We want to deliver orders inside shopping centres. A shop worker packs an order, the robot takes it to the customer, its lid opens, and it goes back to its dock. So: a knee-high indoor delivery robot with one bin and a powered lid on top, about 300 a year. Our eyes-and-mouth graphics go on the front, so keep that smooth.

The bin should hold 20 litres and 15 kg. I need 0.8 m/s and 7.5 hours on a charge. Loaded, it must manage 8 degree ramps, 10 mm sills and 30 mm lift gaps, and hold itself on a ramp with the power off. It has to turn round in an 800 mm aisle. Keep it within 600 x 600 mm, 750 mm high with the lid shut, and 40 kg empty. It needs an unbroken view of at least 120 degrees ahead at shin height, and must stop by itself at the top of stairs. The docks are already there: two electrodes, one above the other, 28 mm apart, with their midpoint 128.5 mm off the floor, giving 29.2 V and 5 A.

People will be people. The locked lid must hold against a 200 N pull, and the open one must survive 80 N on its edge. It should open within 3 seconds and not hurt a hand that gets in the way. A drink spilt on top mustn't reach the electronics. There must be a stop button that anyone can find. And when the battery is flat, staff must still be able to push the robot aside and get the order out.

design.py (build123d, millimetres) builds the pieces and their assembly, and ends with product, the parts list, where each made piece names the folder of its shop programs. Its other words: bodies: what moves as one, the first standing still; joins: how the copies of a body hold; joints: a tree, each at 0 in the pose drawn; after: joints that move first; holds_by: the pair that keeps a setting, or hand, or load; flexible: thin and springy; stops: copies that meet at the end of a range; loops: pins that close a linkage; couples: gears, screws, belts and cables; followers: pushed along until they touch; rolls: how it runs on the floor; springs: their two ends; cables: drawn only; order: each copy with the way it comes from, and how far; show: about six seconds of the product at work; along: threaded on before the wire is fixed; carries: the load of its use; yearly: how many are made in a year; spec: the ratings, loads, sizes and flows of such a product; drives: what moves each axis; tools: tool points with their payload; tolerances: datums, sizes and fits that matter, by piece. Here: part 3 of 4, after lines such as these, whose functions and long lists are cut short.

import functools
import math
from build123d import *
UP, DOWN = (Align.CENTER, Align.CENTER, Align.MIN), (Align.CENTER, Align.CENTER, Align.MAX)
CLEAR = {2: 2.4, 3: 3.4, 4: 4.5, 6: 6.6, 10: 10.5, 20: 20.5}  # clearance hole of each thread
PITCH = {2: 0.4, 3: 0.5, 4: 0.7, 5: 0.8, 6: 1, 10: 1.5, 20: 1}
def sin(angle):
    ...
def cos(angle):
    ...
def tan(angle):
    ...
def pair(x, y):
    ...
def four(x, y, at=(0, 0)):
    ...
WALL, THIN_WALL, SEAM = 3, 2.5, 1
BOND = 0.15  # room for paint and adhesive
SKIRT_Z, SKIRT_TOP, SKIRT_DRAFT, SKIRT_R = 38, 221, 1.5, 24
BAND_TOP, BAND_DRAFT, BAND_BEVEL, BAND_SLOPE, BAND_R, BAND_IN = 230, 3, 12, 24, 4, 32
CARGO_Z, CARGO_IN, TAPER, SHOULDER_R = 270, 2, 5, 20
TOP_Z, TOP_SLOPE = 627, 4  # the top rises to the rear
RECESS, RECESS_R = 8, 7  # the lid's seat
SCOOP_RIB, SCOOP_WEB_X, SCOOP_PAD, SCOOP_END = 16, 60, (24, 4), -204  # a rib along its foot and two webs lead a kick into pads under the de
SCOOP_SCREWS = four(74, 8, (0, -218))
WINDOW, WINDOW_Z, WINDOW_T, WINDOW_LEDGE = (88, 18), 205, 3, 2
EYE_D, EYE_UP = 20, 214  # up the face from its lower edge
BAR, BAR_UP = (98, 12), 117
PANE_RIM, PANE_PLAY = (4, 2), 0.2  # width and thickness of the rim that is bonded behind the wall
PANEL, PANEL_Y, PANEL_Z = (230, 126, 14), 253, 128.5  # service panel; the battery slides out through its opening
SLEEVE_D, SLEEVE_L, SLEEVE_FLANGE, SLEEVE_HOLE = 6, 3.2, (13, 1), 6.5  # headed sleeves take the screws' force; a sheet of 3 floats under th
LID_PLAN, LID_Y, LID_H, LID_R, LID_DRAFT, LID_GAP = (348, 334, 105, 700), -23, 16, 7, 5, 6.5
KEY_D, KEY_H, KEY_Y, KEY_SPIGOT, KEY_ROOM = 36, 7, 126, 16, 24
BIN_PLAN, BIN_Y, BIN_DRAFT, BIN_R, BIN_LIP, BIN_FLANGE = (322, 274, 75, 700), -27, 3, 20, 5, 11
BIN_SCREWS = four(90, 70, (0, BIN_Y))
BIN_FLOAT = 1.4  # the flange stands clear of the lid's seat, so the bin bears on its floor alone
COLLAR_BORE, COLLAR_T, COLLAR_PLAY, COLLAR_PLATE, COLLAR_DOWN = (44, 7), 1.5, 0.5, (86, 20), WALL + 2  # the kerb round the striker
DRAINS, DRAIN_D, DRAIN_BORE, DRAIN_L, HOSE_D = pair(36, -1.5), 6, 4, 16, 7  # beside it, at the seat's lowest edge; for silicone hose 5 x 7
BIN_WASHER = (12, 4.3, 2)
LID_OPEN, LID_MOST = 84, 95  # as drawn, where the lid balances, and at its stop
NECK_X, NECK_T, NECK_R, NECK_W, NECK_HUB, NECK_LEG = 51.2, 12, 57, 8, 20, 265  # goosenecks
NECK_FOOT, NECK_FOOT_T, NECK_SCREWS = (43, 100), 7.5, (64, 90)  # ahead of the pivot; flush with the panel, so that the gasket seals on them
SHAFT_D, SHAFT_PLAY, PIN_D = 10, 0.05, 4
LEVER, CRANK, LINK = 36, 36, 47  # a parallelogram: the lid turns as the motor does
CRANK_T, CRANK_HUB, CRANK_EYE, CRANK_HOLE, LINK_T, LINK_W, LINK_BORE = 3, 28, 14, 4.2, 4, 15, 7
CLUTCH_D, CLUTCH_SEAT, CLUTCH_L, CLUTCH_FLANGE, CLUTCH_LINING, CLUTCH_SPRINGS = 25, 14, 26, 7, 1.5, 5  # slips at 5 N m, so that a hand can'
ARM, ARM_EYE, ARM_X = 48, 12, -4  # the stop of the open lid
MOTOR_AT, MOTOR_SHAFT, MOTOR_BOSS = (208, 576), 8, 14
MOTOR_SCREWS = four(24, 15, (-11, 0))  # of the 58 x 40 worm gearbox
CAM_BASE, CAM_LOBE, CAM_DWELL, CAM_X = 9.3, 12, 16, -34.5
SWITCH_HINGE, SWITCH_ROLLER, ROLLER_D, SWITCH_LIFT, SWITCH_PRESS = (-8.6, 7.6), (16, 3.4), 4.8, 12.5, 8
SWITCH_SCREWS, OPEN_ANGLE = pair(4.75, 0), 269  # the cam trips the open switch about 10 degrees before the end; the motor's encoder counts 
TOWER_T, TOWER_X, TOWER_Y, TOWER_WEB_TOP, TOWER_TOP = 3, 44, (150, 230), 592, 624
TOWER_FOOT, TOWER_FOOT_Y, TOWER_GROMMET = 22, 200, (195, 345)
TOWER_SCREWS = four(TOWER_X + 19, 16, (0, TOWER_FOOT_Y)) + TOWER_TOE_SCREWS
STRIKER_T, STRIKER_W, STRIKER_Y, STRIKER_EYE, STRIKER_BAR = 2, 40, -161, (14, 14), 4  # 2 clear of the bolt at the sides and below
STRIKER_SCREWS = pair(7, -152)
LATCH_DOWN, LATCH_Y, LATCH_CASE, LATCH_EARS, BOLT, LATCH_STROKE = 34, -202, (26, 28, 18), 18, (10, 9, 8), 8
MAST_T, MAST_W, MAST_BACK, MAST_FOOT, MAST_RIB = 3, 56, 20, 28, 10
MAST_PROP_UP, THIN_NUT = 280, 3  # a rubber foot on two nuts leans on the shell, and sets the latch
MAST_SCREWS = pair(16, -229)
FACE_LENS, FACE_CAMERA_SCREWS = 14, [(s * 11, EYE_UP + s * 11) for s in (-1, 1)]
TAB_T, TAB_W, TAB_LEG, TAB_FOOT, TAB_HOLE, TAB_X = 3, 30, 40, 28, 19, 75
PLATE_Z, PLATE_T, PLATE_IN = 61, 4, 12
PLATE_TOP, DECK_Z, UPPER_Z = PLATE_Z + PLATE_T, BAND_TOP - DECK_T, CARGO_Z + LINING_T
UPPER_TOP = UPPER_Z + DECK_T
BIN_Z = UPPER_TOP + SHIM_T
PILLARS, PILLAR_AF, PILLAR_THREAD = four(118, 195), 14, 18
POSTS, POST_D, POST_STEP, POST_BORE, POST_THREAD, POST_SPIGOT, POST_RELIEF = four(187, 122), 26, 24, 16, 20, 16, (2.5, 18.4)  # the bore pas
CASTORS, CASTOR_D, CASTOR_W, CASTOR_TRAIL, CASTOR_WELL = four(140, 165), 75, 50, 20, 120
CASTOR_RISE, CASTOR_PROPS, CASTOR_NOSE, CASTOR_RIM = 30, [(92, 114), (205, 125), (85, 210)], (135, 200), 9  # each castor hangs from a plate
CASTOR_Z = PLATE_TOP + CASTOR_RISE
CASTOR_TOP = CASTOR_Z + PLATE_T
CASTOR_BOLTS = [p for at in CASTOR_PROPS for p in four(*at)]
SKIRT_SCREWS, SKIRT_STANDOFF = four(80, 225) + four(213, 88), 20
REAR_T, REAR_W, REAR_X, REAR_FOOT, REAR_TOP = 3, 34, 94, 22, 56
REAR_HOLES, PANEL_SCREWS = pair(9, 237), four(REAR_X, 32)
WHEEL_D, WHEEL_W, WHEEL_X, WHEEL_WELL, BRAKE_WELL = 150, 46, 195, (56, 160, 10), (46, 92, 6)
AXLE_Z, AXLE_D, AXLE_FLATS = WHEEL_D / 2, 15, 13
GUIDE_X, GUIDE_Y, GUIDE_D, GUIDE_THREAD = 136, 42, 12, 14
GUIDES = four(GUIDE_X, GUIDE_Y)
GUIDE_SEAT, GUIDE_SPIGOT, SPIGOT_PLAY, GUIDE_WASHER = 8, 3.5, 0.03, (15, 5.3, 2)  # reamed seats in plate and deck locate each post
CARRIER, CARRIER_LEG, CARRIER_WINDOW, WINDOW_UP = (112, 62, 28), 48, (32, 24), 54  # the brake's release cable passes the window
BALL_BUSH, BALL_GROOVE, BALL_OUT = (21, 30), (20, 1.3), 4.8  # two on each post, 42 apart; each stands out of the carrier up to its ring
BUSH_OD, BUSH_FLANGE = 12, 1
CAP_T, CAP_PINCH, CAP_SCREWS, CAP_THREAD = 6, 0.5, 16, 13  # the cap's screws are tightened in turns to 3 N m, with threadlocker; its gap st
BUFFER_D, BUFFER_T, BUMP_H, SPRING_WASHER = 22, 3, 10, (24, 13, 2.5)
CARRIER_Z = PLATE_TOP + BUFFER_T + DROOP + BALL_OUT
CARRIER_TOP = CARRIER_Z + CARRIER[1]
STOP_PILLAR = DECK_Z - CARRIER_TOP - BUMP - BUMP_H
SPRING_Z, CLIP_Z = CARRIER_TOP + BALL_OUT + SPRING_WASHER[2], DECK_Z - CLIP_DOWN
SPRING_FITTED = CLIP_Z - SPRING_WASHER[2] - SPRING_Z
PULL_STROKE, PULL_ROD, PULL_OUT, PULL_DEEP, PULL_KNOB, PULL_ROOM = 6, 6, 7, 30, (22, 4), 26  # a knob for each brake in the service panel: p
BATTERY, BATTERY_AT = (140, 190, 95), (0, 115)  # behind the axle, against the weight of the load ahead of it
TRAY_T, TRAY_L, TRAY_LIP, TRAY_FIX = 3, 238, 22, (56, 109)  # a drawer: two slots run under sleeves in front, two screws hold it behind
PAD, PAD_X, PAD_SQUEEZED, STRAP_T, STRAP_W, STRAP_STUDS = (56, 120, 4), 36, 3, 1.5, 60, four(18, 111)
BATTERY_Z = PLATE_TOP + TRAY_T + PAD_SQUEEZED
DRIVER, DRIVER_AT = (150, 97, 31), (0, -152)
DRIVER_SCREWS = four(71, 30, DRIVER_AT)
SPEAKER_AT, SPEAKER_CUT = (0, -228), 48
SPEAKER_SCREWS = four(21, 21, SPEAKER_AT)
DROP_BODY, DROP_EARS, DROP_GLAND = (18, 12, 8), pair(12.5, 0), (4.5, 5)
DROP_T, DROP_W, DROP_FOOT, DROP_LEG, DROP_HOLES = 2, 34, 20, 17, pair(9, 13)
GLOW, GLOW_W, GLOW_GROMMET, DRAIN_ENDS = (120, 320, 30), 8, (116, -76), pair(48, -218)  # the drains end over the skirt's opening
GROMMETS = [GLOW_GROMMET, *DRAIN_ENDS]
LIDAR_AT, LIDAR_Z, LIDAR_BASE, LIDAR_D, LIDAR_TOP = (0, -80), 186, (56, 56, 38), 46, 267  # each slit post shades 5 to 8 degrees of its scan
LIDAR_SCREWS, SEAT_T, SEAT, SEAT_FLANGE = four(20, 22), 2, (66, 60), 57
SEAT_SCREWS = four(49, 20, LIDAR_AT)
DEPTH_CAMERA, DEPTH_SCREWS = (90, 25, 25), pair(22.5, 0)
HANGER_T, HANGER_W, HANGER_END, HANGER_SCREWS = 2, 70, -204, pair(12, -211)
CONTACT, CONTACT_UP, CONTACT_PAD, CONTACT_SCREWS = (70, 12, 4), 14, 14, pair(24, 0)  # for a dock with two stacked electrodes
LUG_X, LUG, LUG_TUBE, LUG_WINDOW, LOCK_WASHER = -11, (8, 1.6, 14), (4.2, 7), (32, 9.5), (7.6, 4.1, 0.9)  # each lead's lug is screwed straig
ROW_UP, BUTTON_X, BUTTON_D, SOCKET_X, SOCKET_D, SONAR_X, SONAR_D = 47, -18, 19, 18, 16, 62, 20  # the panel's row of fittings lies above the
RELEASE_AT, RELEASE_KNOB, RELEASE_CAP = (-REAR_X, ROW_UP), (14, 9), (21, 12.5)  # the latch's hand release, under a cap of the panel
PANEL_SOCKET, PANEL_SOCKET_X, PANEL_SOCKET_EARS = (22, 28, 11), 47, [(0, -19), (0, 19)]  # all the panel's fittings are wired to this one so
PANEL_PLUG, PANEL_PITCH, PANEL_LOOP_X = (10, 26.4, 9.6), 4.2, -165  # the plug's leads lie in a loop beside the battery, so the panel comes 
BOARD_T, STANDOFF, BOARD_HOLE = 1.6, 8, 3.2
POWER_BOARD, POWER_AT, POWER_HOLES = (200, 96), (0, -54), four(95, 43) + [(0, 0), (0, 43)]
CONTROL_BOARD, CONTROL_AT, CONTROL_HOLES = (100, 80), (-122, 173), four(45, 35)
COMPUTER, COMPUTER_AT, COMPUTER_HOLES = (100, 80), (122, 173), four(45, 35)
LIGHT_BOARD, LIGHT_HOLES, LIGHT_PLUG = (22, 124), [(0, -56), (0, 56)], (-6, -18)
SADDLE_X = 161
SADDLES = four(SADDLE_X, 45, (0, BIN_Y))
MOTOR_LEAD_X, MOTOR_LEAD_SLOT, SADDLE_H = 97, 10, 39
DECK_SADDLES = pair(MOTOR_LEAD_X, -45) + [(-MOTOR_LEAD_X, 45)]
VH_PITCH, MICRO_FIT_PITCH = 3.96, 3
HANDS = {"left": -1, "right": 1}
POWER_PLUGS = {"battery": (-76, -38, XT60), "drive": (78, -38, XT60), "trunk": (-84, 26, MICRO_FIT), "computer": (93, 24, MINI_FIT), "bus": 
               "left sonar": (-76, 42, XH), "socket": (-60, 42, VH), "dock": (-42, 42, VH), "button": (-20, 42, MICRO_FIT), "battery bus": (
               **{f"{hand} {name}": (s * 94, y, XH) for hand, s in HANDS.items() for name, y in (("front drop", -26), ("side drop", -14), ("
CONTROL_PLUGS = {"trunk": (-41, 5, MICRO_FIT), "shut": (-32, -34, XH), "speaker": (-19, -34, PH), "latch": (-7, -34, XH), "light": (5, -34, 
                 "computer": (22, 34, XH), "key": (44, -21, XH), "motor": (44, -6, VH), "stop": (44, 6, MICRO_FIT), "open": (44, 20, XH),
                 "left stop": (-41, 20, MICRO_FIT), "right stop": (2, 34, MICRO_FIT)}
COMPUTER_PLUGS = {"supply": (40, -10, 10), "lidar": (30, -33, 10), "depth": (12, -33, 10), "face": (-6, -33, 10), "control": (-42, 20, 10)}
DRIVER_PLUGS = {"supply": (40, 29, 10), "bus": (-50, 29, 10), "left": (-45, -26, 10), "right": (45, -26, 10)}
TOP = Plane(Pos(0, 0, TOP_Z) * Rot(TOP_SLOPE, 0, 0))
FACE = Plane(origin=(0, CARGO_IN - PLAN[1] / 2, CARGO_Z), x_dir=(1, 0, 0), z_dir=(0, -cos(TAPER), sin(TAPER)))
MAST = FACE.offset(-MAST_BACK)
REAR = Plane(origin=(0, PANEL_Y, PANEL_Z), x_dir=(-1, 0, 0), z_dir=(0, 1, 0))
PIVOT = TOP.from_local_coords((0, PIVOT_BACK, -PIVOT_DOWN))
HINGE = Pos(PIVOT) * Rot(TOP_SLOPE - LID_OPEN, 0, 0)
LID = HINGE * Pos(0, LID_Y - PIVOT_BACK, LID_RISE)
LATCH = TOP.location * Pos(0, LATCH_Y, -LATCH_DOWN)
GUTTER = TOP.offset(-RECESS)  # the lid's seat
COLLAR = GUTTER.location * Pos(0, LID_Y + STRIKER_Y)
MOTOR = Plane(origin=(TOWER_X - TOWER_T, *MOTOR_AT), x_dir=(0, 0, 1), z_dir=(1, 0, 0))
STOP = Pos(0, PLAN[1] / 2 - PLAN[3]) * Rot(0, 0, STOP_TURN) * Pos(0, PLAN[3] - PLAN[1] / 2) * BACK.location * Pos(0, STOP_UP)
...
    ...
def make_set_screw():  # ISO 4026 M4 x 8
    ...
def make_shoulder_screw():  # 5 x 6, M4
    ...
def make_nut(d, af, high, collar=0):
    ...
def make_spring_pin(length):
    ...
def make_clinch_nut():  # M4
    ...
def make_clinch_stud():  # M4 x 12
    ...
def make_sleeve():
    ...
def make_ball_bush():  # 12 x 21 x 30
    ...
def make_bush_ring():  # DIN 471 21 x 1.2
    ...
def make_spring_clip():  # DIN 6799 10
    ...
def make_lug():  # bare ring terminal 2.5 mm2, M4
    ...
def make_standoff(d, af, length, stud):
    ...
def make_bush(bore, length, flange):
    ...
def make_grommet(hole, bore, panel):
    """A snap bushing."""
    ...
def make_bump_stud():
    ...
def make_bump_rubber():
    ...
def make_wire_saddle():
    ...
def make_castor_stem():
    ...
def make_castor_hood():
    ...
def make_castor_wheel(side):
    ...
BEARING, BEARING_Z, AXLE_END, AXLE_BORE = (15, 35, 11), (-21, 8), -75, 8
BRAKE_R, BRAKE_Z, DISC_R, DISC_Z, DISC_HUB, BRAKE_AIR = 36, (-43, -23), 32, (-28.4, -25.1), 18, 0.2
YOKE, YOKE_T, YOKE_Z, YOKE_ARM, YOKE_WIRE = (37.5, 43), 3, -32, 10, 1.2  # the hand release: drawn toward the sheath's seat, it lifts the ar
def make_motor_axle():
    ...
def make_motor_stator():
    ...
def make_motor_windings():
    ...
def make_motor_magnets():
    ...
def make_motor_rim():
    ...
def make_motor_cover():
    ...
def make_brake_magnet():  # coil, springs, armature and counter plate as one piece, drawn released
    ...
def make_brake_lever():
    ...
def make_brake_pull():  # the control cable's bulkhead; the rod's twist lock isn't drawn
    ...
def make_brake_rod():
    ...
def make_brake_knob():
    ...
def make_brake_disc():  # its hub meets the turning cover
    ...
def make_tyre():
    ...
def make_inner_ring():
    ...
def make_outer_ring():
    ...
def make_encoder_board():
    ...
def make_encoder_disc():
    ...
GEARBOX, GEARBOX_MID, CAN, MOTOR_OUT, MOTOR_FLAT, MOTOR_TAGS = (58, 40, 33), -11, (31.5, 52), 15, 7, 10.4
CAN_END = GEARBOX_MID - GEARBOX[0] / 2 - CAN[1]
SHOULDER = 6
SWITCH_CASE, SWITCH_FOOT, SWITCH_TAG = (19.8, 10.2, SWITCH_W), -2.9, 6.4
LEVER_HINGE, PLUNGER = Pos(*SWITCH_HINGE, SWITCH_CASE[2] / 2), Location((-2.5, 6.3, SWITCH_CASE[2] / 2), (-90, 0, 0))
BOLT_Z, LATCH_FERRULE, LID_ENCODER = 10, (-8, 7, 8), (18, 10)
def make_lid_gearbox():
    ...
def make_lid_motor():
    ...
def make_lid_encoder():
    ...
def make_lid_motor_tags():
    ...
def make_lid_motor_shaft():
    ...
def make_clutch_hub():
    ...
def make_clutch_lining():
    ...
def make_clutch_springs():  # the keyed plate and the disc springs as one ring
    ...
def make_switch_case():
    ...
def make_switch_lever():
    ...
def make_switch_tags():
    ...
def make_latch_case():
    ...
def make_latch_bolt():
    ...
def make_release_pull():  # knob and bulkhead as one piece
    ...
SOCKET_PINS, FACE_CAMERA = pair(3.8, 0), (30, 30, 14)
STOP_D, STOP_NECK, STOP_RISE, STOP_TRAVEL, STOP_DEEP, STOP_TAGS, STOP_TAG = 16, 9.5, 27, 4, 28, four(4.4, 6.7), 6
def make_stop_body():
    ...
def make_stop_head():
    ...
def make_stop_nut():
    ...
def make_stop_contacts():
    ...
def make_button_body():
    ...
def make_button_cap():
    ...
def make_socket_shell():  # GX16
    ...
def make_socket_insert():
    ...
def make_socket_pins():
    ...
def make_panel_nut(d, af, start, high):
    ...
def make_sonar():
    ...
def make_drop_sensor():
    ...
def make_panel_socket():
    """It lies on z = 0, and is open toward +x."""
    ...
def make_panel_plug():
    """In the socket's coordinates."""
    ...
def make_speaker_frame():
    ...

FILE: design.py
def make_speaker_cone():
    return turned((0, -11.5), (8.6, -14.7), (18, 0.8), (25.5, 0.8), (25.5, 2), (23, 2), (23, 1.2), (20, 2.6), (17.7, 1.2), (8.5, -14.1), (0, -11))


def make_glow_strip():
    with BuildPart() as glow:
        with BuildSketch():
            RectangleRounded(*GLOW)
            RectangleRounded(GLOW[0] - 2 * GLOW_W, GLOW[1] - 2 * GLOW_W, GLOW[2] - GLOW_W, mode=Mode.SUBTRACT)
        extrude(amount=-3)
    return glow.part


def make_lidar_base():
    with BuildPart() as base:
        Box(*LIDAR_BASE, align=UP)
        fillet(base.edges().filter_by(Axis.Z), 5)
        with Locations(*LIDAR_SCREWS):
            Cylinder(3 / 2, 6, align=UP, mode=Mode.SUBTRACT)
    return base.part


def make_lidar_dome():
    with BuildPart() as dome:
        Cylinder(LIDAR_D / 2, LIDAR_TOP - LIDAR_Z - LIDAR_BASE[2], align=UP)
        fillet(dome.edges().sort_by(Axis.Z)[-1], 4)
    return dome.part


def make_depth_camera():
    """Its back lies on z = 0."""
    with BuildPart() as camera:
        with BuildSketch():
            SlotOverall(*DEPTH_CAMERA[:2])
        extrude(amount=DEPTH_CAMERA[2])
        with Locations(*[(x, 0, DEPTH_CAMERA[2]) for x in (-32, -18, 4, 32)]):  # colour, left, projector, right
            Cylinder(4, 1, align=DOWN, mode=Mode.SUBTRACT)
        with Locations(*DEPTH_SCREWS):
            Cylinder(3 / 2, 4.5, align=UP, mode=Mode.SUBTRACT)
    return camera.part


def make_face_camera():
    with BuildPart() as camera:
        Box(*FACE_CAMERA, align=DOWN)
        fillet(camera.edges().filter_by(Axis.Z), 3)
        Cylinder(FACE_LENS / 2, MAST_T + MAST_BACK - WALL - PANE_RIM[1] - 3, align=UP)
        with Locations(*shifted(FACE_CAMERA_SCREWS, (0, -EYE_UP))):
            Cylinder(3 / 2, 5, align=DOWN, mode=Mode.SUBTRACT)
    return camera.part


def make_lid_key():
    with BuildPart() as key:
        Cylinder(KEY_D / 2, KEY_H, align=UP)
        fillet(key.edges().sort_by(Axis.Z)[-1], 3)
        Cylinder(KEY_SPIGOT / 2, 12.5, align=DOWN)
    return key.part


# ======== Bought: battery, wheel driver and computer
BATTERY_PLUGS = [(x, y, 69) for x, y in pair(40, BATTERY[1] / 2 + 8)]  # XT60, and the management board's CAN
SINK, SINK_AT, FAN = (60, 50, 16), (-2, 2), (40, 10)
JACKS, JACK_D, JACK_H = [(x, 34) for x in (-28, -2, 24)], 6.35, 9  # SMA, 1/4-36


def sockets(plugs, z):
    with BuildPart() as blocks:
        for x, y, high in plugs.values():
            with Locations((x, y, z)):
                Box(13, 9, high, align=UP)
    return blocks.part


def make_battery():
    with BuildPart() as pack:
        Box(*BATTERY, align=UP)
        fillet(pack.edges(), 4)
        with Locations(*BATTERY_PLUGS):
            Box(16, 9, 8, align=(Align.CENTER, Align.MAX, Align.CENTER))
    return pack.part


def make_wheel_driver():
    with BuildPart() as driver:
        Box(DRIVER[0] - 17, *DRIVER[1:], align=UP)
        fillet(driver.edges().filter_by(Axis.Y).group_by(Axis.Z)[-1], 2)
        Box(*DRIVER[:2], 3, align=UP)
        with Locations(*shifted(DRIVER_SCREWS, (0, -DRIVER_AT[1]))):
            Cylinder(CLEAR[4] / 2, 3, align=UP, mode=Mode.SUBTRACT)
        with Locations((0, 0, DRIVER[2])):
            with GridLocations(7, 0, 9, 1):
                Box(3, DRIVER[1], 6, align=DOWN, mode=Mode.SUBTRACT)  # cooling ribs
        add(sockets(DRIVER_PLUGS, DRIVER[2]))
    return driver.part


def make_computer_board():
    with BuildPart() as computer:
        add(board(COMPUTER, COMPUTER_HOLES))
        add(sockets(COMPUTER_PLUGS, BOARD_T))
        with Locations(*JACKS):
            Cylinder(JACK_D / 2, JACK_H, align=UP)
    return computer.part


def make_computer_sink():
    with BuildPart() as sink:
        Box(*SINK, align=UP)
        with Locations((0, 0, SINK[2])):
            with GridLocations(5, 0, 11, 1):
                Box(3.5, SINK[1], SINK[2] - 4, align=DOWN, mode=Mode.SUBTRACT)
    return sink.part


def make_computer_fan():
    with BuildPart() as fan:
        with BuildSketch():
            RectangleRounded(FAN[0], FAN[0], 3)
            Circle(FAN[0] / 2 - 1, mode=Mode.SUBTRACT)
            Circle(10)
            with PolarLocations(14.5, 7):
                Rectangle(11, 2, rotation=20)
        extrude(amount=FAN[1])
    return fan.part


def make_antenna():
    with BuildPart() as antenna:
        Cone(4.5, 3.5, 80, align=UP)
        fillet(antenna.edges().sort_by(Axis.Z)[-1], 2.5)
        Cylinder(JACK_D / 2, 5, align=UP, mode=Mode.SUBTRACT)
    return antenna.part


# ======== Places
FLIP = Rot(180, 0, 0)
DRIVES = [side * HUB for side in SIDES]
GUIDE_SIDES = [Pos(s * GUIDE_X, y) for s in (-1, 1) for y in (-GUIDE_Y, GUIDE_Y)]
CASTOR_PLACES = [Pos(x, y, CASTOR_Z) * Rot(0, 0, -90) for x, y in CASTORS]
CASTOR_PLATES = [Pos(0, 0, CASTOR_Z + PLATE_T / 2) * turn * Pos(0, 0, -PLATE_T / 2) for turn in (Rot(0, 0, 180), FLIP, Rot(0, 180, 0), Location())]
UPPER_BUSHES = [place * Pos(0, 0, CARRIER_TOP + BALL_OUT) * FLIP for place in GUIDE_SIDES]
LOWER_BUSHES = [place * Pos(0, 0, CARRIER_Z - BALL_OUT) for place in GUIDE_SIDES]
OUTER_RINGS = [place * Pos(0, 0, BALL_OUT) * FLIP for place in UPPER_BUSHES + LOWER_BUSHES]
NOTCH_RINGS = [place * Pos(0, 0, BALL_BUSH[1] - BALL_OUT) * Rot(0, 0, 180 * (place.position.Y > 0)) for place in LOWER_BUSHES]  # lugs toward the notch's mouth
DRAWER = Pos(*BATTERY_AT, PLATE_TOP)
DROP_EYES = [place * DROP_FACE.location for place in DROPS.values()]
CAP_Z = AXLE_Z - AXLE_FLATS / 2 - CAP_T
POWER, CONTROL, COMPUTE = Pos(*POWER_AT, PLATE_TOP + STANDOFF), Pos(*CONTROL_AT, UPPER_TOP + STANDOFF), Pos(*COMPUTER_AT, UPPER_TOP + STANDOFF)
SHAFT = across(0, PIVOT.Y, PIVOT.Z, NECK_LEG + 90 + TOP_SLOPE - LID_OPEN)
CRANK_Z = CLUTCH_FLANGE + CLUTCH_LINING
SPRINGS_Z = CRANK_Z + CRANK_T + CLUTCH_LINING
CLUTCH = across(LINK_X - CRANK_T - CRANK_Z, *MOTOR_AT, CRANK_ANGLE)
LINK_PINS = [across(LINK_X, p.X, p.Y) for p in (CRANK_PIN, LEVER_PIN)]
LINK_FLOAT = (SHOULDER - LINK_T - BUSH_FLANGE) / 2
LEVERS = [place * LEVER_HINGE * Rot(0, 0, -press) for place, press in zip(SWITCHES, (0, SWITCH_PRESS))]
BUTTON, SOCKET, RELEASE = REAR.location * Pos(BUTTON_X, ROW_UP, WALL), REAR.location * Pos(SOCKET_X, ROW_UP), REAR.location * Pos(*RELEASE_AT)
SONARS = [REAR.location * Pos(x, y, WALL) for x, y in pair(SONAR_X, ROW_UP)]
PULLS = [REAR.location * Pos(-s * REAR_X, 0) for s in HANDS.values()]
CONNECTOR = REAR.location * Pos(PANEL_SOCKET_X, 0) * FLIP
CONTACTS = [REAR.location * Rot(0, 0, turn) * Pos(0, -CONTACT_UP, CONTACT_PAD) for turn in (0, 180)]
LUGS = [place * Pos(LUG_X, 0) * FLIP for place in CONTACTS]
CONTACT_BOLTS = four(CONTACT_SCREWS[1][0], CONTACT_UP)
SPEAKER = Pos(*SPEAKER_AT, PLATE_Z) * FLIP
KEY = LID * Pos(0, KEY_Y, LID_H)
LIGHT = MAST.location * Pos(0, BAR_UP, STANDOFF)
MAST_PROP = MAST.location * Pos(0, MAST_PROP_UP, MAST_BACK - WALL - BUMP_H) * FLIP

def on(z, points, frame=Location()):
    """Places that stand on the height z."""
    return [frame * Pos(x, y, z) for x, y in points]


def under(z, points, frame=Location()):
    """Places that hang under the height z."""
    return [place * FLIP for place in on(z, points, frame)]


if __name__ == "__main__":
    m3x5, m3x6, m4x8, m4x10, m6x16 = (make_screw("ISO7380", *size) for size in ((3, 5), (3, 6), (4, 8), (4, 10), (6, 16)))
    m3_standoff, m5x12 = make_standoff(3, 5.5, STANDOFF, 6), make_screw("ISO7380", 5, 12)
    post_nut, m4_lock_nut = make_nut(POST_THREAD, 30, 10), make_nut(4, 7, 3.2, 1.8)
    assembly = Compound(children=[
        Pos(0, 0, PLATE_Z) * make_base_plate(),  # Base plate-1
        *[place * ring(12, 6.4, CASTOR_RISE) for place in on(PLATE_TOP, CASTOR_BOLTS)],  # Castor spacer
        *[place * make_castor_plate() for place in CASTOR_PLATES],  # Castor plate
        *[place * make_screw("ISO4762", 6, 40) for place in on(CASTOR_TOP, CASTOR_BOLTS)],  # Castor bolt
        *[place * make_castor_stem() for place in CASTOR_PLACES],  # Castor stem
        *[place * make_castor_hood() for place in CASTOR_PLACES],  # Castor hood
        *[place * make_castor_wheel(1) for place in CASTOR_PLACES],  # Castor left wheel
        *[place * make_castor_wheel(-1) for place in CASTOR_PLACES],  # Castor right wheel
        *[place * make_nut(10, 16, 8.4, 3) for place in on(CASTOR_TOP, CASTORS)],  # Castor nut
        *[place * make_grommet(12, 9.5, PLATE_T) for place in on(PLATE_TOP, GROMMETS)],  # Plate grommet
        Pos(0, 0, PLATE_Z) * make_glow_strip(),  # Glow strip-1
        *[place * make_standoff(4, 8, SKIRT_STANDOFF, 8) for place in under(PLATE_Z, SKIRT_SCREWS)],  # Skirt standoff
        *[place * make_nut(4, 7, 3.2) for place in on(PLATE_TOP, SKIRT_SCREWS)],  # Skirt nut
        SPEAKER * make_speaker_frame(),  # Speaker frame-1
        SPEAKER * make_speaker_cone(),  # Speaker cone-1
        *[place * m3x5 for place in under(PLATE_Z - 0.8, SPEAKER_SCREWS)],  # Speaker screw
        *[place * make_guide_post() for place in on(PLATE_TOP, GUIDES)],  # Guide post
        *[place * make_pillar() for place in on(CASTOR_TOP, PILLARS)],  # Pillar
        *[place * m6x16 for place in under(CASTOR_Z, PILLARS)],  # Post screw
        *[place * ring(*GUIDE_WASHER) for place in under(PLATE_Z, GUIDES) + on(BAND_TOP, GUIDES)],  # Guide washer
        *[place * m5x12 for place in under(PLATE_Z - GUIDE_WASHER[2], GUIDES) + on(BAND_TOP + GUIDE_WASHER[2], GUIDES)],  # Guide screw
        *[place * Pos(0, 0, PLATE_TOP) * make_droop_buffer() for place in GUIDE_SIDES],  # Droop buffer
        *[place * Pos(0, 0, GUIDE_X - WHEEL_X) * make_wheel_carrier() for place in DRIVES],  # Wheel carrier
        *[place * make_ball_bush() for place in UPPER_BUSHES],  # Upper bush
        *[place * make_ball_bush() for place in LOWER_BUSHES],  # Lower bush
        *[place * make_bush_ring() for place in OUTER_RINGS + NOTCH_RINGS],  # Bush ring
        *[place * make_motor_axle() for place in DRIVES],  # Motor axle
        *[place * make_motor_stator() for place in DRIVES],  # Motor stator
        *[place * make_motor_windings() for place in DRIVES],  # Motor windings
        *[place * Pos(0, 0, -3 - BOARD_T) * make_encoder_board() for place in DRIVES],  # Encoder board
        *[place * Pos(0, 0, z) * make_inner_ring() for place in DRIVES for z in BEARING_Z],  # Inner ring
        *[place * Pos(0, 0, z) * make_outer_ring() for place in DRIVES for z in BEARING_Z],  # Outer ring
        *[place * make_motor_magnets() for place in DRIVES],  # Motor magnets
        *[place * make_motor_rim() for place in DRIVES],  # Motor rim
        *[place * make_motor_cover() for place in DRIVES],  # Motor cover
        *[place * Pos(0, 0, BEARING_Z[0] + BEARING[2]) * make_encoder_disc() for place in DRIVES],  # Encoder disc
        *[place * make_tyre() for place in DRIVES],  # Tyre
        *[place * make_brake_magnet() for place in DRIVES],  # Brake magnet
        *[place * make_brake_disc() for place in DRIVES],  # Brake disc
        *[place * make_brake_lever() for place in DRIVES],  # Brake lever
        *[place * make_axle_cap() for place in on(CAP_Z, pair(GUIDE_X, 0))],  # Axle cap
        *[side * Pos(GUIDE_X, y, CAP_Z) * FLIP * make_screw("ISO4762", 6, 16) for side in SIDES for y in (-CAP_SCREWS, CAP_SCREWS)],  # Cap screw
        *[place * Pos(0, 0, z) * ring(*SPRING_WASHER) for z in (SPRING_Z - SPRING_WASHER[2], SPRING_Z + SPRING_FITTED) for place in GUIDE_SIDES],  # Spring washer
        *[place * Pos(0, 0, SPRING_Z) * make_spring() for place in GUIDE_SIDES],  # Spring
        *[place * Pos(0, 0, CLIP_Z) * make_spring_clip() for place in GUIDE_SIDES],  # Spring clip
        DRAWER * make_battery_tray(),  # Battery tray-1
        *[place * make_clinch_stud() for place in on(0, STRAP_STUDS, DRAWER)],  # Strap stud
        *[place * make_battery_pad() for place in on(TRAY_T, pair(PAD_X, 0), DRAWER) + on(BATTERY_Z + BATTERY[2] + PAD_SQUEEZED - PAD[2], [BATTERY_AT])],  # Battery pad
        Pos(*BATTERY_AT, BATTERY_Z) * make_battery(),  # Battery-1
        DRAWER * Pos(0, 0, TRAY_T) * make_battery_strap(),  # Battery strap-1
        *[place * m4_lock_nut for place in on(TRAY_T + STRAP_T, STRAP_STUDS, DRAWER)],  # Strap nut
        *[place * make_sleeve() for place in on(PLATE_TOP, TRAY_PEGS)],  # Tray sleeve
        *[place * m4x8 for place in on(PLATE_TOP + SLEEVE_L + SLEEVE_FLANGE[1], TRAY_PEGS) + on(PLATE_TOP + TRAY_T, TRAY_SCREWS)],  # Tray screw
        Pos(*DRIVER_AT, PLATE_TOP) * make_wheel_driver(),  # Wheel driver-1
        *[place * m4x8 for place in on(PLATE_TOP + 3, DRIVER_SCREWS)],  # Driver screw
        *[place * m3_standoff for place in on(PLATE_TOP, POWER_STUDS)],  # Power standoff
        POWER * make_power_board(),  # Power board-1
        *[place * m3x5 for place in on(BOARD_T, POWER_HOLES, POWER)],  # Power screw
        *[place * make_rear_bracket() for place in on(0, pair(REAR_X, 0))],  # Rear bracket
        *[place * make_clinch_nut() for place in under(-REAR_T, PANEL_SCREWS, REAR.location)],  # Bracket nut
        *[place * m4x8 for place in on(PLATE_TOP + REAR_T, REAR_SCREWS)],  # Bracket screw
        RELEASE * make_release_pull(),  # Release pull-1
        RELEASE * Pos(0, 0, -REAR_T) * FLIP * make_nut(6, 10, THIN_NUT),  # Release nut-1
        *[place * make_brake_pull() for place in PULLS],  # Brake pull
        *[place * make_brake_rod() for place in PULLS],  # Brake rod
        *[place * make_nut(10, 16, 5) for place in PULLS],  # Brake pull nut
        *[place * Pos(0, 0, PULL_OUT) * make_brake_knob() for place in PULLS],  # Brake knob
        Pos(0, 0, DECK_Z) * make_scanner_deck(),  # Scanner deck-1
        *[place * m6x16 for place in on(BAND_TOP, PILLARS)],  # Deck screw
        Pos(*LIDAR_AT, LIDAR_Z) * make_lidar_seat(),  # Lidar seat-1
        Pos(*LIDAR_AT, LIDAR_Z) * make_lidar_base(),  # Lidar base-1
        Pos(*LIDAR_AT, LIDAR_Z + LIDAR_BASE[2]) * make_lidar_dome(),  # Lidar dome-1
        *[place * m3x6 for place in under(LIDAR_Z - SEAT_T, shifted(LIDAR_SCREWS, LIDAR_AT))],  # Lidar screw
        *[place * m3x5 for place in under(DECK_Z - SEAT_T, SEAT_SCREWS + HANGER_SCREWS)],  # Seat screw
        Location() * make_camera_hanger(),  # Camera hanger-1
        HANGER.location * make_depth_camera(),  # Depth camera-1
        *[place * m3x5 for place in under(-HANGER_T, DEPTH_SCREWS, HANGER.location)],  # Depth screw
        *[place * make_stop_pillar() for place in on(DECK_Z - STOP_PILLAR, pair(GUIDE_X, 0))],  # Stop pillar
        *[place * m6x16 for place in on(BAND_TOP, pair(GUIDE_X, 0))],  # Stop pillar screw
        *[place * make_bump_stud() for place in on(DECK_Z - STOP_PILLAR, pair(GUIDE_X, 0))],  # Bump stud
        *[place * make_bump_rubber() for place in on(DECK_Z - STOP_PILLAR, pair(GUIDE_X, 0))],  # Bump rubber
        *[place * make_wire_saddle() for place in under(DECK_Z, DECK_SADDLES)],  # Deck saddle
        *[place * make_rim_stay() for place in STAYS],  # Rim stay
        *[place * m3x6 for place in under(DECK_Z - TAB_T, STAY_SCREWS)],  # Stay screw
        Pos(0, 0, BAND_TOP) * make_lower_lining(),  # Lower lining-1
        Pos(0, 0, -BOND) * make_band(),  # Band-1
        Pos(0, 0, -BOND) * make_scoop(),  # Scoop-1
        *[place * ring(7, 3.2, 0.5) for place in under(DECK_Z - SCOOP_PAD[1], SCOOP_SCREWS)],  # Scoop washer
        *[place * make_screw("ISO7380", 3, 8) for place in under(DECK_Z - SCOOP_PAD[1] - 0.5, SCOOP_SCREWS)],  # Scoop screw
        Pos(0, 0, -BOND) * FACET.location * Pos(0, 0, -WINDOW_T) * make_base_window(),  # Base window-1
        *[place * make_slit_post() for place in on(BAND_TOP + POST_HALF, POSTS)],  # Slit post
        *[place * post_nut for place in under(DECK_Z, POSTS)],  # Lower post nut
        Pos(0, 0, UPPER_Z) * make_upper_deck(),  # Upper deck-1
        Pos(0, 0, CARGO_Z) * make_upper_lining(),  # Upper lining-1
        *[place * post_nut for place in on(UPPER_TOP, POSTS)],  # Upper post nut
        *[place * make_drop_bracket() for place in DROPS.values()],  # Drop bracket
        *[place * m3x5 for place in on(UPPER_TOP + DROP_T, DROP_SCREWS)],  # Drop bracket screw
        *[place * make_drop_sensor() for place in DROP_EYES],  # Drop sensor
        *[place * m3x5 for eye in DROP_EYES for place in on(2, DROP_EARS, eye)],  # Drop screw
        *[place * m3_standoff for place in on(UPPER_TOP, UPPER_STUDS)],  # Board standoff
        CONTROL * make_control_board(),  # Control board-1
        COMPUTE * make_computer_board(),  # Computer board-1
        COMPUTE * Pos(*SINK_AT, BOARD_T) * make_computer_sink(),  # Computer sink-1
        COMPUTE * Pos(*SINK_AT, BOARD_T + SINK[2]) * make_computer_fan(),  # Computer fan-1
        *[place * make_antenna() for place in on(JACK_H - 5, JACKS, COMPUTE)],  # Antenna
        *[place * m3x5 for place in on(UPPER_TOP + STANDOFF + BOARD_T, UPPER_STUDS)],  # Board screw
        *[place * make_wire_saddle() for place in on(UPPER_TOP, SADDLES)],  # Wire saddle
        Location() * make_mast(),  # Mast-1
        *[place * m4x8 for place in on(UPPER_TOP + MAST_T, MAST_SCREWS)],  # Mast screw
        MAST_PROP * make_bump_stud(),  # Mast foot stud-1
        MAST_PROP * make_bump_rubber(),  # Mast foot rubber-1
        *[MAST.location * Pos(0, MAST_PROP_UP, z) * make_nut(6, 10, THIN_NUT) for z in (0, -MAST_T - THIN_NUT)],  # Mast foot nut
        *[place * m3_standoff for place in on(0, LIGHT_STUDS, MAST.location)],  # Light standoff
        *[place * make_nut(3, 5.5, 2.4) for place in under(-MAST_T, LIGHT_STUDS, MAST.location)],  # Light nut
        LIGHT * make_light_board(),  # Light board-1
        *[place * m3x5 for place in on(BOARD_T, LIGHT_HOLES, LIGHT)],  # Light screw
        MAST.location * Pos(0, EYE_UP, -MAST_T) * make_face_camera(),  # Face camera-1
        *[place * m3x6 for place in on(0, FACE_CAMERA_SCREWS, MAST.location)],  # Face screw
        LATCH * make_latch_case(),  # Latch case-1
        LATCH * make_latch_bolt(),  # Latch bolt-1
        *[place * m3x5 for place in on(2, pair(LATCH_EARS, 0), LATCH)],  # Latch screw
        Location() * make_cargo_shell(),  # Cargo shell-1
        COLLAR * make_striker_collar(),  # Striker collar-1
        GUTTER.location * make_hinge_kerb(),  # Hinge kerb-1
        GUTTER.location * make_bin_seal(),  # Bin seal-1
        *[place * make_shell_tab() for place in TABS],  # Shell tab
        *[place * make_clinch_nut() for place in on(UPPER_TOP + TAB_T, TAB_SCREWS)],  # Tab nut
        *[place * m4x10 for place in under(UPPER_Z, TAB_SCREWS)],  # Tab screw
        FACE.location * Pos(0, BAR_UP, -WALL - BOND) * Rot(0, 0, 90) * make_light_bar(),  # Light bar-1
        FACE.location * Pos(0, EYE_UP, -WALL - BOND) * make_face_window(),  # Face window-1
        *[place * make_stop_body() for place in STOPS],  # Stop body
        *[place * make_stop_head() for place in STOPS],  # Stop head
        *[place * Pos(0, 0, 1.9 - WALL) * make_stop_nut() for place in STOPS],  # Stop nut
        *[place * make_stop_contacts() for place in STOPS],  # Stop contacts
        Location() * make_hinge_tower(),  # Hinge tower-1
        *[place * make_clinch_nut() for place in on(UPPER_TOP + TOWER_T, TOWER_SCREWS)],  # Tower nut
        *[place * m4x10 for place in under(UPPER_Z, TOWER_SCREWS)],  # Tower screw
        across(-TOWER_X, *TOWER_GROMMET) * FLIP * make_grommet(20, 17.5, TOWER_T),  # Tower grommet-1
        *[SHAFT * turn * Pos(0, 0, TOWER_X) * make_bush(SHAFT_D, TOWER_T + BUSH_FLANGE, 18) for turn in (FLIP, Location())],  # Hinge bush
        SHAFT * make_hinge_shaft(),  # Hinge shaft-1
        SHAFT * Pos(0, 0, CAM_X) * make_switch_cam(),  # Switch cam-1
        *[HINGE * across(x, 0, 0) * make_gooseneck() for x in (-NECK_X, NECK_X)],  # Gooseneck
        *[SHAFT * Pos(NECK_HUB / 2, 0, x) * Rot(0, 90, 0) * make_spring_pin(NECK_HUB) for x in (-NECK_X, NECK_X, ARM_X)],  # Hinge pin
        SHAFT * Pos(0, 0, ARM_X) * Rot(0, 0, ARM_TURN) * make_hinge_stop(),  # Hinge stop-1
        SHAFT * Pos(8, 0, CAM_X) * Rot(0, 90, 0) * make_spring_pin(16),  # Cam pin-1
        *[place * make_switch_case() for place in SWITCHES],  # Switch case
        *[place * make_switch_tags() for place in SWITCHES],  # Switch tags
        *[place * LEVER_HINGE.inverse() * make_switch_lever() for place in LEVERS],  # Switch lever
        *[place * make_screw("ISO4762", 2, 10) for place in on(SWITCH_W, SWITCH_SCREWS, OPEN_SWITCH)],  # Switch screw
        *[place * make_screw("ISO4762", 2, 12) for place in on(SWITCH_W, SWITCH_SCREWS, SHUT_SWITCH)],  # Shut switch screw
        *[place * make_nut(2, 4, 1.6) for place in under(-MAST_T, SWITCH_SCREWS, SHUT_SWITCH)],  # Shut switch nut
        MOTOR.location * make_lid_gearbox(),  # Lid gearbox-1
        MOTOR.location * make_lid_motor(),  # Lid motor-1
        MOTOR.location * make_lid_encoder(),  # Lid encoder-1
        MOTOR.location * make_lid_motor_tags(),  # Lid motor tags-1
        across(MOTOR.origin.X, *MOTOR_AT, CRANK_ANGLE + 180) * make_lid_motor_shaft(),  # Lid motor shaft-1
        *[place * m4x8 for place in on(TOWER_T, MOTOR_SCREWS, MOTOR.location)],  # Motor screw
        CLUTCH * make_clutch_hub(),  # Clutch hub-1
        CLUTCH * Pos(0, 0, CLUTCH_FLANGE / 2) * Rot(0, -90, 0) * Pos(0, 0, MOTOR_FLAT - MOTOR_SHAFT / 2 + 8) * make_set_screw(),  # Set screw-1
        *[CLUTCH * Pos(0, 0, z) * make_clutch_lining() for z in (CLUTCH_FLANGE, CRANK_Z + CRANK_T)],  # Clutch lining
        CLUTCH * Pos(0, 0, CRANK_Z) * make_crank(),  # Crank-1
        CLUTCH * Pos(0, 0, SPRINGS_Z) * make_clutch_springs(),  # Clutch springs-1
        CLUTCH * Pos(0, 0, SPRINGS_Z + CLUTCH_SPRINGS) * make_nut(CLUTCH_SEAT, 21, 6),  # Clutch nut-1
        CLUTCH * Pos(CRANK, 0, CRANK_Z) * FLIP * m4_lock_nut,  # Crank nut-1
        across(LINK_X + LINK_FLOAT + BUSH_FLANGE, CRANK_PIN.X, CRANK_PIN.Y, LINK_ANGLE) * make_link(),  # Link-1
        *[place * Pos(0, 0, LINK_FLOAT + BUSH_FLANGE) * FLIP * make_bush(5, LINK_T + BUSH_FLANGE, 11) for place in LINK_PINS],  # Link bush
        *[place * make_shoulder_screw() for place in LINK_PINS],  # Shoulder screw
        Pos(0, BIN_Y, UPPER_TOP) * make_bin_shim(),  # Bin shim-1
        Location() * make_bin(),  # Bin-1
        *[place * ring(*BIN_WASHER) for place in on(BIN_Z + THIN_WALL, BIN_SCREWS)],  # Bin washer
        *[place * make_screw("ISO7380", 4, 12) for place in on(BIN_Z + THIN_WALL + BIN_WASHER[2], BIN_SCREWS)],  # Bin screw
        TOP.location * Pos(0, BIN_Y, BIN_FLOAT + THIN_WALL - RECESS) * make_gasket(),  # Gasket-1
        LID * make_lid_skin(),  # Lid skin-1
        LID * Pos(0, 0, SPINE_Z) * make_lid_spine(),  # Lid spine-1
        KEY * make_lid_key(),  # Lid key-1
        KEY * Pos(0, 0, -THIN_WALL) * FLIP * make_nut(KEY_SPIGOT, 19, 3),  # Key nut-1
        LID * make_striker(),  # Striker-1
        *[place * m3x6 for place in under(SPINE_Z - STRIKER_T, STRIKER_SCREWS, LID)],  # Striker screw
        LID * make_lid_panel(),  # Lid panel-1
        *[place * make_countersunk_screw(12) for place in under(SPINE_Z - NECK_FOOT_T, FOOT_SCREWS, LID)],  # Foot screw
        Location() * make_base_shell(),  # Base shell-1
        *[place * make_sleeve() for place in under(PLATE_Z - SKIRT_STANDOFF, SKIRT_SCREWS)],  # Skirt sleeve
        *[place * m4x10 for place in under(PLATE_Z - SKIRT_STANDOFF - SLEEVE_L - SLEEVE_FLANGE[1], SKIRT_SCREWS)],  # Skirt screw
        REAR.location * make_service_panel(),  # Service panel-1
        *[place * m4x8 for place in on(WALL, PANEL_SCREWS, REAR.location)],  # Panel screw
        *[place * make_charging_contact() for place in CONTACTS],  # Charging contact
        *[place * make_countersunk_screw(16) for place in on(CONTACT_PAD + CONTACT[2], CONTACT_BOLTS, REAR.location)],  # Contact screw
        *[place * ring(9, 4.3, 0.8) for place in under(CONTACT_PAD - WALL, CONTACT_BOLTS, REAR.location)],  # Contact washer
        *[place * m4_lock_nut for place in under(CONTACT_PAD - WALL - 0.8, CONTACT_BOLTS, REAR.location)],  # Contact nut
        *[place * make_lug() for place in LUGS],  # Contact lug
        *[place * Pos(0, 0, LUG[1]) * ring(*LOCK_WASHER) for place in LUGS],  # Lug washer
        *[place * Pos(0, 0, LUG[1] + LOCK_WASHER[2]) * make_screw("ISO7380", 4, 6) for place in LUGS],  # Lug screw
        BUTTON * make_button_body(),  # Button body-1
        BUTTON * make_button_cap(),  # Button cap-1
        BUTTON * Pos(0, 0, 2 - WALL) * make_panel_nut(BUTTON_D, 22, -5, 3),  # Button nut-1
        SOCKET * make_socket_shell(),  # Socket shell-1
        SOCKET * make_socket_insert(),  # Socket insert-1
        SOCKET * make_socket_pins(),  # Socket pins-1
        SOCKET * Pos(0, 0, WALL - 2) * make_panel_nut(SOCKET_D, 18, 2, 2),  # Socket nut-1
        *[place * make_sonar() for place in SONARS],  # Sonar
        *[place * Pos(0, 0, -WALL) * FLIP * Rot(0, 0, 30) * make_nut(SONAR_D, 23, 3) for place in SONARS],  # Sonar nut
        CONNECTOR * make_panel_socket(),  # Panel socket-1
        CONNECTOR * make_panel_plug(),  # Panel plug-1
        *[place * make_screw("ISO7380", 3, 10) for place in on(WALL, PANEL_SOCKET_SCREWS, REAR.location)],  # Panel socket screw
        *[place * make_nut(3, 5.5, 2.4, 1.6) for place in under(-2, PANEL_SOCKET_SCREWS, REAR.location)],  # Panel socket nut
    ])


# ======== Harness
def lead(d, *route, finish="black rubber", bend=3.2):
    """A cable along the corners in route, which are rounded to bend diameters. A body's name in route holds the corners after it."""
    body, corners = "frame", []
    for item in route:
        if isinstance(item, str):
            body = item
        else:
            corners.append((body, Vector(item)))
    ways = [(b - a).normalized() for (_, a), (_, b) in zip(corners, corners[1:])]
    points = [(*corners[0], ways[0])]
    for (body, corner), u, v in zip(corners[1:-1], ways, ways[1:]):
        back = bend * d * tan(u.get_angle(v) / 2)
        points += [(body, corner - u * back, u), (body, corner + v * back, v)]
    points.append((*corners[-1], ways[-1]))
    return {"d": d, "finish": finish, "through": [[body, xyz(at), xyz(way)] for body, at, way in points]}


def xyz(v):
    return [round(c, 3) for c in (v.position if isinstance(v, Location) else Vector(v))]


def into(frame, plug, z, base=BOARD_T):
    """From the height z straight down into a socket."""
    top = (frame * Pos(plug[0], plug[1], base + plug[2])).position
    return [(top.X, top.Y, z), tuple(top)]


def up_post(k, low, high, dx=0, dy=0):
    return [(POSTS[k][0] + dx, POSTS[k][1] + dy, z) for z in (low, high)]


def saddled(side, z):
    return [(side * SADDLE_X, y, z) for y in (SADDLES[0][1] - 14, SADDLES[2][1] + 40)]

def from_mast(side, z):
    return [(side * 45, -205, z), (side * SADDLE_X, -150, z), saddled(side, z)[1]]


def out_of_tower(dy, dz, plug, pin):
    """Through the tower's grommet to a socket of the control board, pin from its middle."""
    y, z = TOWER_GROMMET[0] + dy, TOWER_GROMMET[1] + dz
    return [(-TOWER_X - 16, y, z), *into(CONTROL * Pos(0, pin), CONTROL_PLUGS[plug], z - 8)]


def on_neck(angle, radius):
    """Beside the left gooseneck, to which the cable is tied."""
    return xyz(HINGE * Pos(-LINK_X - 2.5, radius * cos(angle), radius * sin(angle)))


def panel_leads(way, d, plug, pin, *tail):
    """From one of the panel's fittings along tail to a pair of ways of the panel's socket; and from its plug, round the service loop and through a saddle, to the power board."""
    up = (way - 2.5) * PANEL_PITCH
    inner, outer = ((CONNECTOR * Pos(x, -up, PANEL_SOCKET[2] / 2)).position for x in (-PANEL_SOCKET[0] / 2, PANEL_SOCKET[0] / 2 + PANEL_PLUG[0]))
    (x, y), low, high, side = DECK_SADDLES[2], PANEL_Z + up, DECK_Z - SADDLE_H / 2 + up, outer.X - 13
    loop = [(side, outer.Y, low), (side, 225, low), (side, 165, high), (PANEL_LOOP_X, 165, high), (PANEL_LOOP_X, y + 30, high), (x, y + 30, high), (x, y - 20, high)]
    return [lead(d, *[p if len(p) == 3 else (*p, low) for p in tail], inner), lead(d, outer, *loop, *into(POWER * Pos(pin, 0), POWER_PLUGS[plug], high))]


def harness():
    driver = Pos(*DRIVER_AT, PLATE_TOP)
    power = lambda plug, z: into(POWER, POWER_PLUGS[plug], z)
    control = lambda plug, z: into(CONTROL, CONTROL_PLUGS[plug], z)
    computer = lambda plug, z: into(COMPUTE, COMPUTER_PLUGS[plug], z)
    drive = lambda plug, z: into(driver, DRIVER_PLUGS[plug], z, DRIVER[2])
    at = lambda frame, *p: xyz(frame * Pos(*p))
    row, over_pack, ahead = PANEL_Z + ROW_UP, BATTERY_Z + BATTERY[2] + 20, BATTERY_AT[1] - 85
    mast, tower_y, tower_z = MAST.location, *TOWER_GROMMET
    way_y = PANEL_Y - PANEL_SOCKET[2] / 2
    tags = at(MOTOR.location, CAN_END - 8, MOTOR_TAGS, -GEARBOX[2] / 2), at(MOTOR.location, CAN_END - 8, -MOTOR_TAGS, -GEARBOX[2] / 2)
    encoder, ferrule = at(MOTOR.location, CAN_END - LID_ENCODER[1], 0, -GEARBOX[2] / 2), (LATCH_FERRULE[0], BOLT_Z)
    tag = lambda place, out: at(place, 0.8, SWITCH_FOOT - SWITCH_TAG - out, SWITCH_W / 2)
    cables = [
        lead(7, *power("drive", 135)[::-1], *drive("supply", 135), finish="red rubber"),
        lead(4, *power("bus", 125)[::-1], *drive("bus", 125)),
        lead(5, *power("trunk", 168)[::-1], (-84, 90, 168), *up_post(2, 168, 325), *control("trunk", 325)),
        lead(4, *power("computer", 168)[::-1], (84, 90, 168), *up_post(3, 168, 315, -3), *computer("supply", 315)),
        lead(3, (15, LIDAR_AT[1] - LIDAR_BASE[1] / 2, 195), (15, POSTS[1][1] + 2, 195), *up_post(1, 195, 302, -5.5, 2), *saddled(1, 302), *computer("lidar", 318)),
        lead(4, at(HANGER.location, DEPTH_CAMERA[0] / 2, 0, 12), at(HANGER.location, 58, 0, 12), (58, -185, 186), *up_post(1, 186, 309, -1.5, 5.5), *saddled(1, 309), *computer("depth", 326)),
        lead(3, at(mast, 0, EYE_UP, -MAST_T - FACE_CAMERA[2]), at(mast, 0, EYE_UP, -32), *from_mast(1, 295), *computer("face", 312)),
        lead(3, at(SPEAKER, 0, -22.5, -19), (0, SPEAKER_AT[1] + 22.5, 150), (-95, -165, 186), *up_post(0, 186, 302, 5.5, 2), *saddled(-1, 302), *control("speaker", 316)),
        lead(3, at(LATCH, -LATCH_CASE[0] / 2, -10, 10), at(LATCH, -45, -10, 10), *from_mast(-1, 295), *control("latch", 312)),
        lead(2, tag(SHUT_SWITCH, 0), tag(SHUT_SWITCH, 12), (-20, -192, 520), *from_mast(-1, 309), *control("shut", 322)),
        lead(3, at(LIGHT, *LIGHT_PLUG, -7), at(LIGHT, *LIGHT_PLUG, -32), *from_mast(-1, 288), *control("light", 308)),
        lead(4, *control("computer", 325)[::-1], (-70, 242, 325), (60, 242, 325), *computer("control", 325)),
        lead(4, at(STOPS[1], 0, 0, -STOP_DEEP), at(STOPS[1], 0, 0, -STOP_DEEP - 16), *control("left stop", 360)),
        lead(4, at(STOPS[2], 0, 0, -STOP_DEEP), at(STOPS[2], 0, 0, -STOP_DEEP - 16), (160, 190, 430), (70, 242, 400), (-75, 242, 400), *control("right stop", 400)),
        lead(3, (GLOW[0] / 2, -56, PLATE_Z - 1.6), (GLOW[0] / 2 + 10, -56, PLATE_Z - 1.6), (90, -60, 47), (*GLOW_GROMMET, 47), (*GLOW_GROMMET, 104), *power("glow", 104)),
        *panel_leads(4, 3, "button", 0, at(BUTTON, 0, 0, -37), at(BUTTON, 0, 0, -48), (-2, 205, row), (-2, 232, row), (-2, way_y)),
        *panel_leads(3, 4, "socket", 0, at(SOCKET, 0, 0, -12), at(SOCKET, 0, 0, -37), (-14, way_y)),
        *panel_leads(2, 3, "right sonar", 0, at(SONARS[0], 0, 0, -22), at(SONARS[0], 0, 0, -33), (SONAR_X, 223), (0, way_y)),
        *panel_leads(1, 3, "left sonar", 0, at(SONARS[1], 0, 0, -22), at(SONARS[1], 0, 0, -33), (-SONAR_X, 223), (-16, 223), (-16, way_y)),
        *panel_leads(0, 3, "dock", -VH_PITCH / 2, at(LUGS[0], LUG[2], 0, 2.2), at(LUGS[0], LUG[2] + 7, 0, 2.2), (-20, way_y)),
        *panel_leads(5, 3, "dock", VH_PITCH / 2, at(LUGS[1], LUG[2], 0, 2.2), at(LUGS[1], LUG[2] + 10, 0, 2.2), (13, way_y - 6), (-12, way_y)),
        lead(2, tag(OPEN_SWITCH, 0), tag(OPEN_SWITCH, 9), (-24, tower_y - 4, 480), (-24, tower_y - 4, tower_z + 3), *out_of_tower(-4, 3, "open", 0)),
        lead(3, encoder, (*encoder[:2], 400), (encoder[0], tower_y - 1, tower_z - 3), *out_of_tower(-1, -3, "encoder", 0)),
        lead(4, at(LATCH, LATCH_CASE[0] / 2 + LATCH_FERRULE[2], *ferrule), at(LATCH, 70, *ferrule), (180, -150, 480), (POSTS[3][0] + 3, POSTS[3][1], 370), (POSTS[3][0] + 3, POSTS[3][1], row),
             (REAR_X, 170, row), at(RELEASE, 0, 0, -14), bend=7),
    ]
    for (x, y, z), d, plug, finish in zip(BATTERY_PLUGS, (7, 4), ("battery", "battery bus"), ("red rubber", "black rubber")):
        y, z = BATTERY_AT[1] + y, BATTERY_Z + z
        cables.append(lead(d, (x, y, z), (x, y + 23, z), (x, y + 23, over_pack), (x, ahead, over_pack), *power(plug, over_pack), finish=finish))
    for (x, y), pin in zip(STOP_TAGS, four(MICRO_FIT_PITCH / 2, MICRO_FIT_PITCH / 2)):
        cables.append(lead(2, at(STOP, x, y, -STOP_DEEP - STOP_TAG), at(STOP, x, y, -STOP_DEEP - 20 - y / 2), *into(CONTROL * Pos(*pin), CONTROL_PLUGS["stop"], 420)))
    for k, ((name, side), pull, hub, drain, end) in enumerate(zip(HANDS.items(), PULLS, DRIVES, DRAINS, DRAIN_ENDS)):
        x, brake, body = side * MOTOR_LEAD_X, side * (WHEEL_X + BRAKE_Z[0] + 2.5), f"{name} carrier"
        seat, eye = at(hub, 0, WINDOW_UP, BRAKE_Z[0]), at(hub, 0, WINDOW_UP, YOKE_Z)
        sheath = [at(pull, 0, 0, -110), body, (side * 112, 60, seat[2]), (side * 112, 0, seat[2]), seat]
        gland = lambda spot: [at(DROPS[name, spot] * DROP_FACE.location, 0, DROP_BODY[1] / 2 + DROP_GLAND[1] + out, DROP_BODY[2] / 2) for out in (0, 13)]
        above = lambda spot, z: (*gland(spot)[1][:2], z)
        spigot = [at(COLLAR, *drain, -COLLAR_DOWN - DRAIN_L - out) for out in (0, 45)]
        cables += [
            lead(7, body, (side * (WHEEL_X + AXLE_END), 0, AXLE_Z), (x, 0, AXLE_Z), "frame", (x, 0, 210), (x, -75, 210), (x, -130, 160), *drive(name, 150)),
            lead(3, body, (brake, -BRAKE_R * sin(30), AXLE_Z + BRAKE_R * cos(30)), (brake, -19, 130), "frame", (brake, -19, 178), (side * 112, -19, 178), *power(f"{name} brake", 178)),
            lead(4, at(pull, 0, 0, -PULL_DEEP), *sheath, bend=7),
            lead(YOKE_WIRE, f"{name} knob", at(pull, 0, 0, PULL_OUT - PULL_DEEP), "frame", *sheath[:-1], f"{name} brake lever", eye, finish="stainless steel", bend=28 / YOKE_WIRE),
            lead(3, *gland("front"), above("front", 334), *up_post(k, 334, 152, -side, -6), *power(f"{name} front drop", 152)),
            lead(3, *gland("side"), above("side", 322), *up_post(k, 322, 162, -side * 5, -2.8), *power(f"{name} side drop", 162)),
            lead(3, *gland("rear"), (side * 195, 200, 305), *up_post(k + 2, 305, 183, 0, -side * 5.5), (side * 116, 70, 183), (side * 116, -56, 183), *power(f"{name} rear drop", 183)),
            lead(HOSE_D, *spigot, (side * POSTS[1][0], -170, 430), *up_post(k, 370, 140, side * 4.3), (*end, 112), (*end, SKIRT_Z), finish="clear"),
            lead(2, tags[side > 0], (*tags[side > 0][:2], 400), (tags[0][0], tower_y + 4, tower_z + 1.2 * side), *out_of_tower(4, 1.2 * side, "motor", side * VH_PITCH / 2)),
        ]
    x = -LINK_X - 2.5
    cables.append(lead(2, "lid", at(KEY, 0, -KEY_SPIGOT / 2, -11), at(KEY, 0, -36, -11), at(KEY, x, -36, -11), at(KEY, x, 28, -11), *[on_neck(a, NECK_R - 4) for a in range(180, NECK_LEG - 10, 18)],
                       on_neck(NECK_LEG, NECK_R - 6), on_neck(NECK_LEG, 14), "frame", (x - 14, PIVOT.Y + 25, PIVOT.Z - 20), (x - 14, PIVOT.Y + 10, 500), *control("key", 400)))
    return cables


def every(name, count, first=1):
    return [f"{name}-{k}" for k in range(first, first + count)]


def made(folder, material, finish, **more):
    return {"folder": folder, "material": material, "finish": finish, **more}


def unit(name, material, finish, grams, *threads):
    return {"bought": name, "material": material, "finish": finish, "grams": grams, **({"threads": list(threads)} if threads else {})}


def thread(male, d, z0, z1, at=(0, 0), pitch=None):
    return {"male": male, "d": d, "pitch": pitch or PITCH[d], "from": [*at, z0], "to": [*at, z1]}


def put(copies, way=(0, 0, 1), travel=30):
    return {"put": [copies] if isinstance(copies, str) else copies, "from": xyz(way), "travel": travel}


def first(*names):
    return [f"{name}-1" for name in names]


def axis_of(frame, way=(0, 0, 1)):
    return (frame * Pos(*way)).position - frame.position


ALU, SHEET_ALU, STEEL, WHITE = "aluminium 6061-T6", "aluminium 5052-H32", "mild steel S235", "#f4f5f5 paint"
CASTOR = "twin-wheel castor 75, polyurethane treads, ball bearings in swivel and wheels, M10 x 20, 60 kg"
HUB_MOTOR = "hub motor 150 mm, 24 V 150 W, 3.5 N m, N35H magnets, with 1024-line encoder, Hall sensors, thermistor and spring-applied brake 4 N m, 24 V 7 W, with hand release"
GEAR_MOTOR = "worm gear motor 24 V 10 rpm, 3.5 N m, 58 x 40, shaft 8 mm, with Hall encoder"
TORQUE_LIMITER = "friction torque limiter 25 x 26, bore 8, seat 14, 1 to 8 N m"
MICROSWITCH = "sealed subminiature microswitch IP67 with lever, roller, 20 x 10, 3 A, solder"
CONTROL_CABLE = "turn-to-lock control cable 0.3 m, 6 mm stroke, with M10 bulkhead"
CONNECTOR_12 = "keyed and latching connector, 12 ways, 4.2 pitch, 9 A, with mounting ears"
E_STOP = "emergency stop button 16 mm, 30 mm head, twist release, 2 NC"
PUSH_BUTTON = "panel push button 19 mm, latching, flush, 5 A"
GX16 = "GX aviation connector, 16 mm panel socket, 2 pins, 125 V, 7 A"
SOLENOID = "solenoid latch 24 V 0.35 A, sprung bolt, 8 mm stroke, with bolt switch and cable release"
LOUDSPEAKER = "voice loudspeaker 52 mm, 8 ohm, 3 W"
BUMP_FOOT = "rubber foot with stud 20 x 10, M6 x 15, 17 kg"
LIDAR = "laser scanner 360 degrees, 25 m, 5 V 2 W, USB"
COMPUTER_UNIT = "single-board computer 12 V 15 W, with heat sink, fan, Wi-Fi, 4G and lift radio"
ULTRASONIC = "ultrasonic range sensor M20 x 1, 5 V 0.1 W"
TOUCH_KEY = "capacitive touch key 36 mm, M16 x 1, 5 V 0.1 W"
M3_STANDOFF = unit("male-female hexagon standoff M3 x 8 + 6, 5.5 across flats, brass", "brass", "brass", 1.78, thread(True, 3, -0.75, -6), thread(False, 3, 8, 2))
GUIDE_BUSH = unit("linear ball bush 12 x 21 x 30, standard, 410 N", "bearing steel", "ground steel", 32)
SLEEVE = unit("headed compression limiter M4, 6 x 3.2, head 13 x 1", "brass", "brass", 1.4)
BUMP_STUD, BUMP_RUBBER = unit(BUMP_FOOT, "zinc steel", "zinc steel", 5.79, thread(True, 6, 0, 15)), unit(BUMP_FOOT, "rubber", "black rubber", 2.72)
SADDLE = unit("self-adhesive wire saddle 10 x 35", "pa6", "white plastic", 1.5)
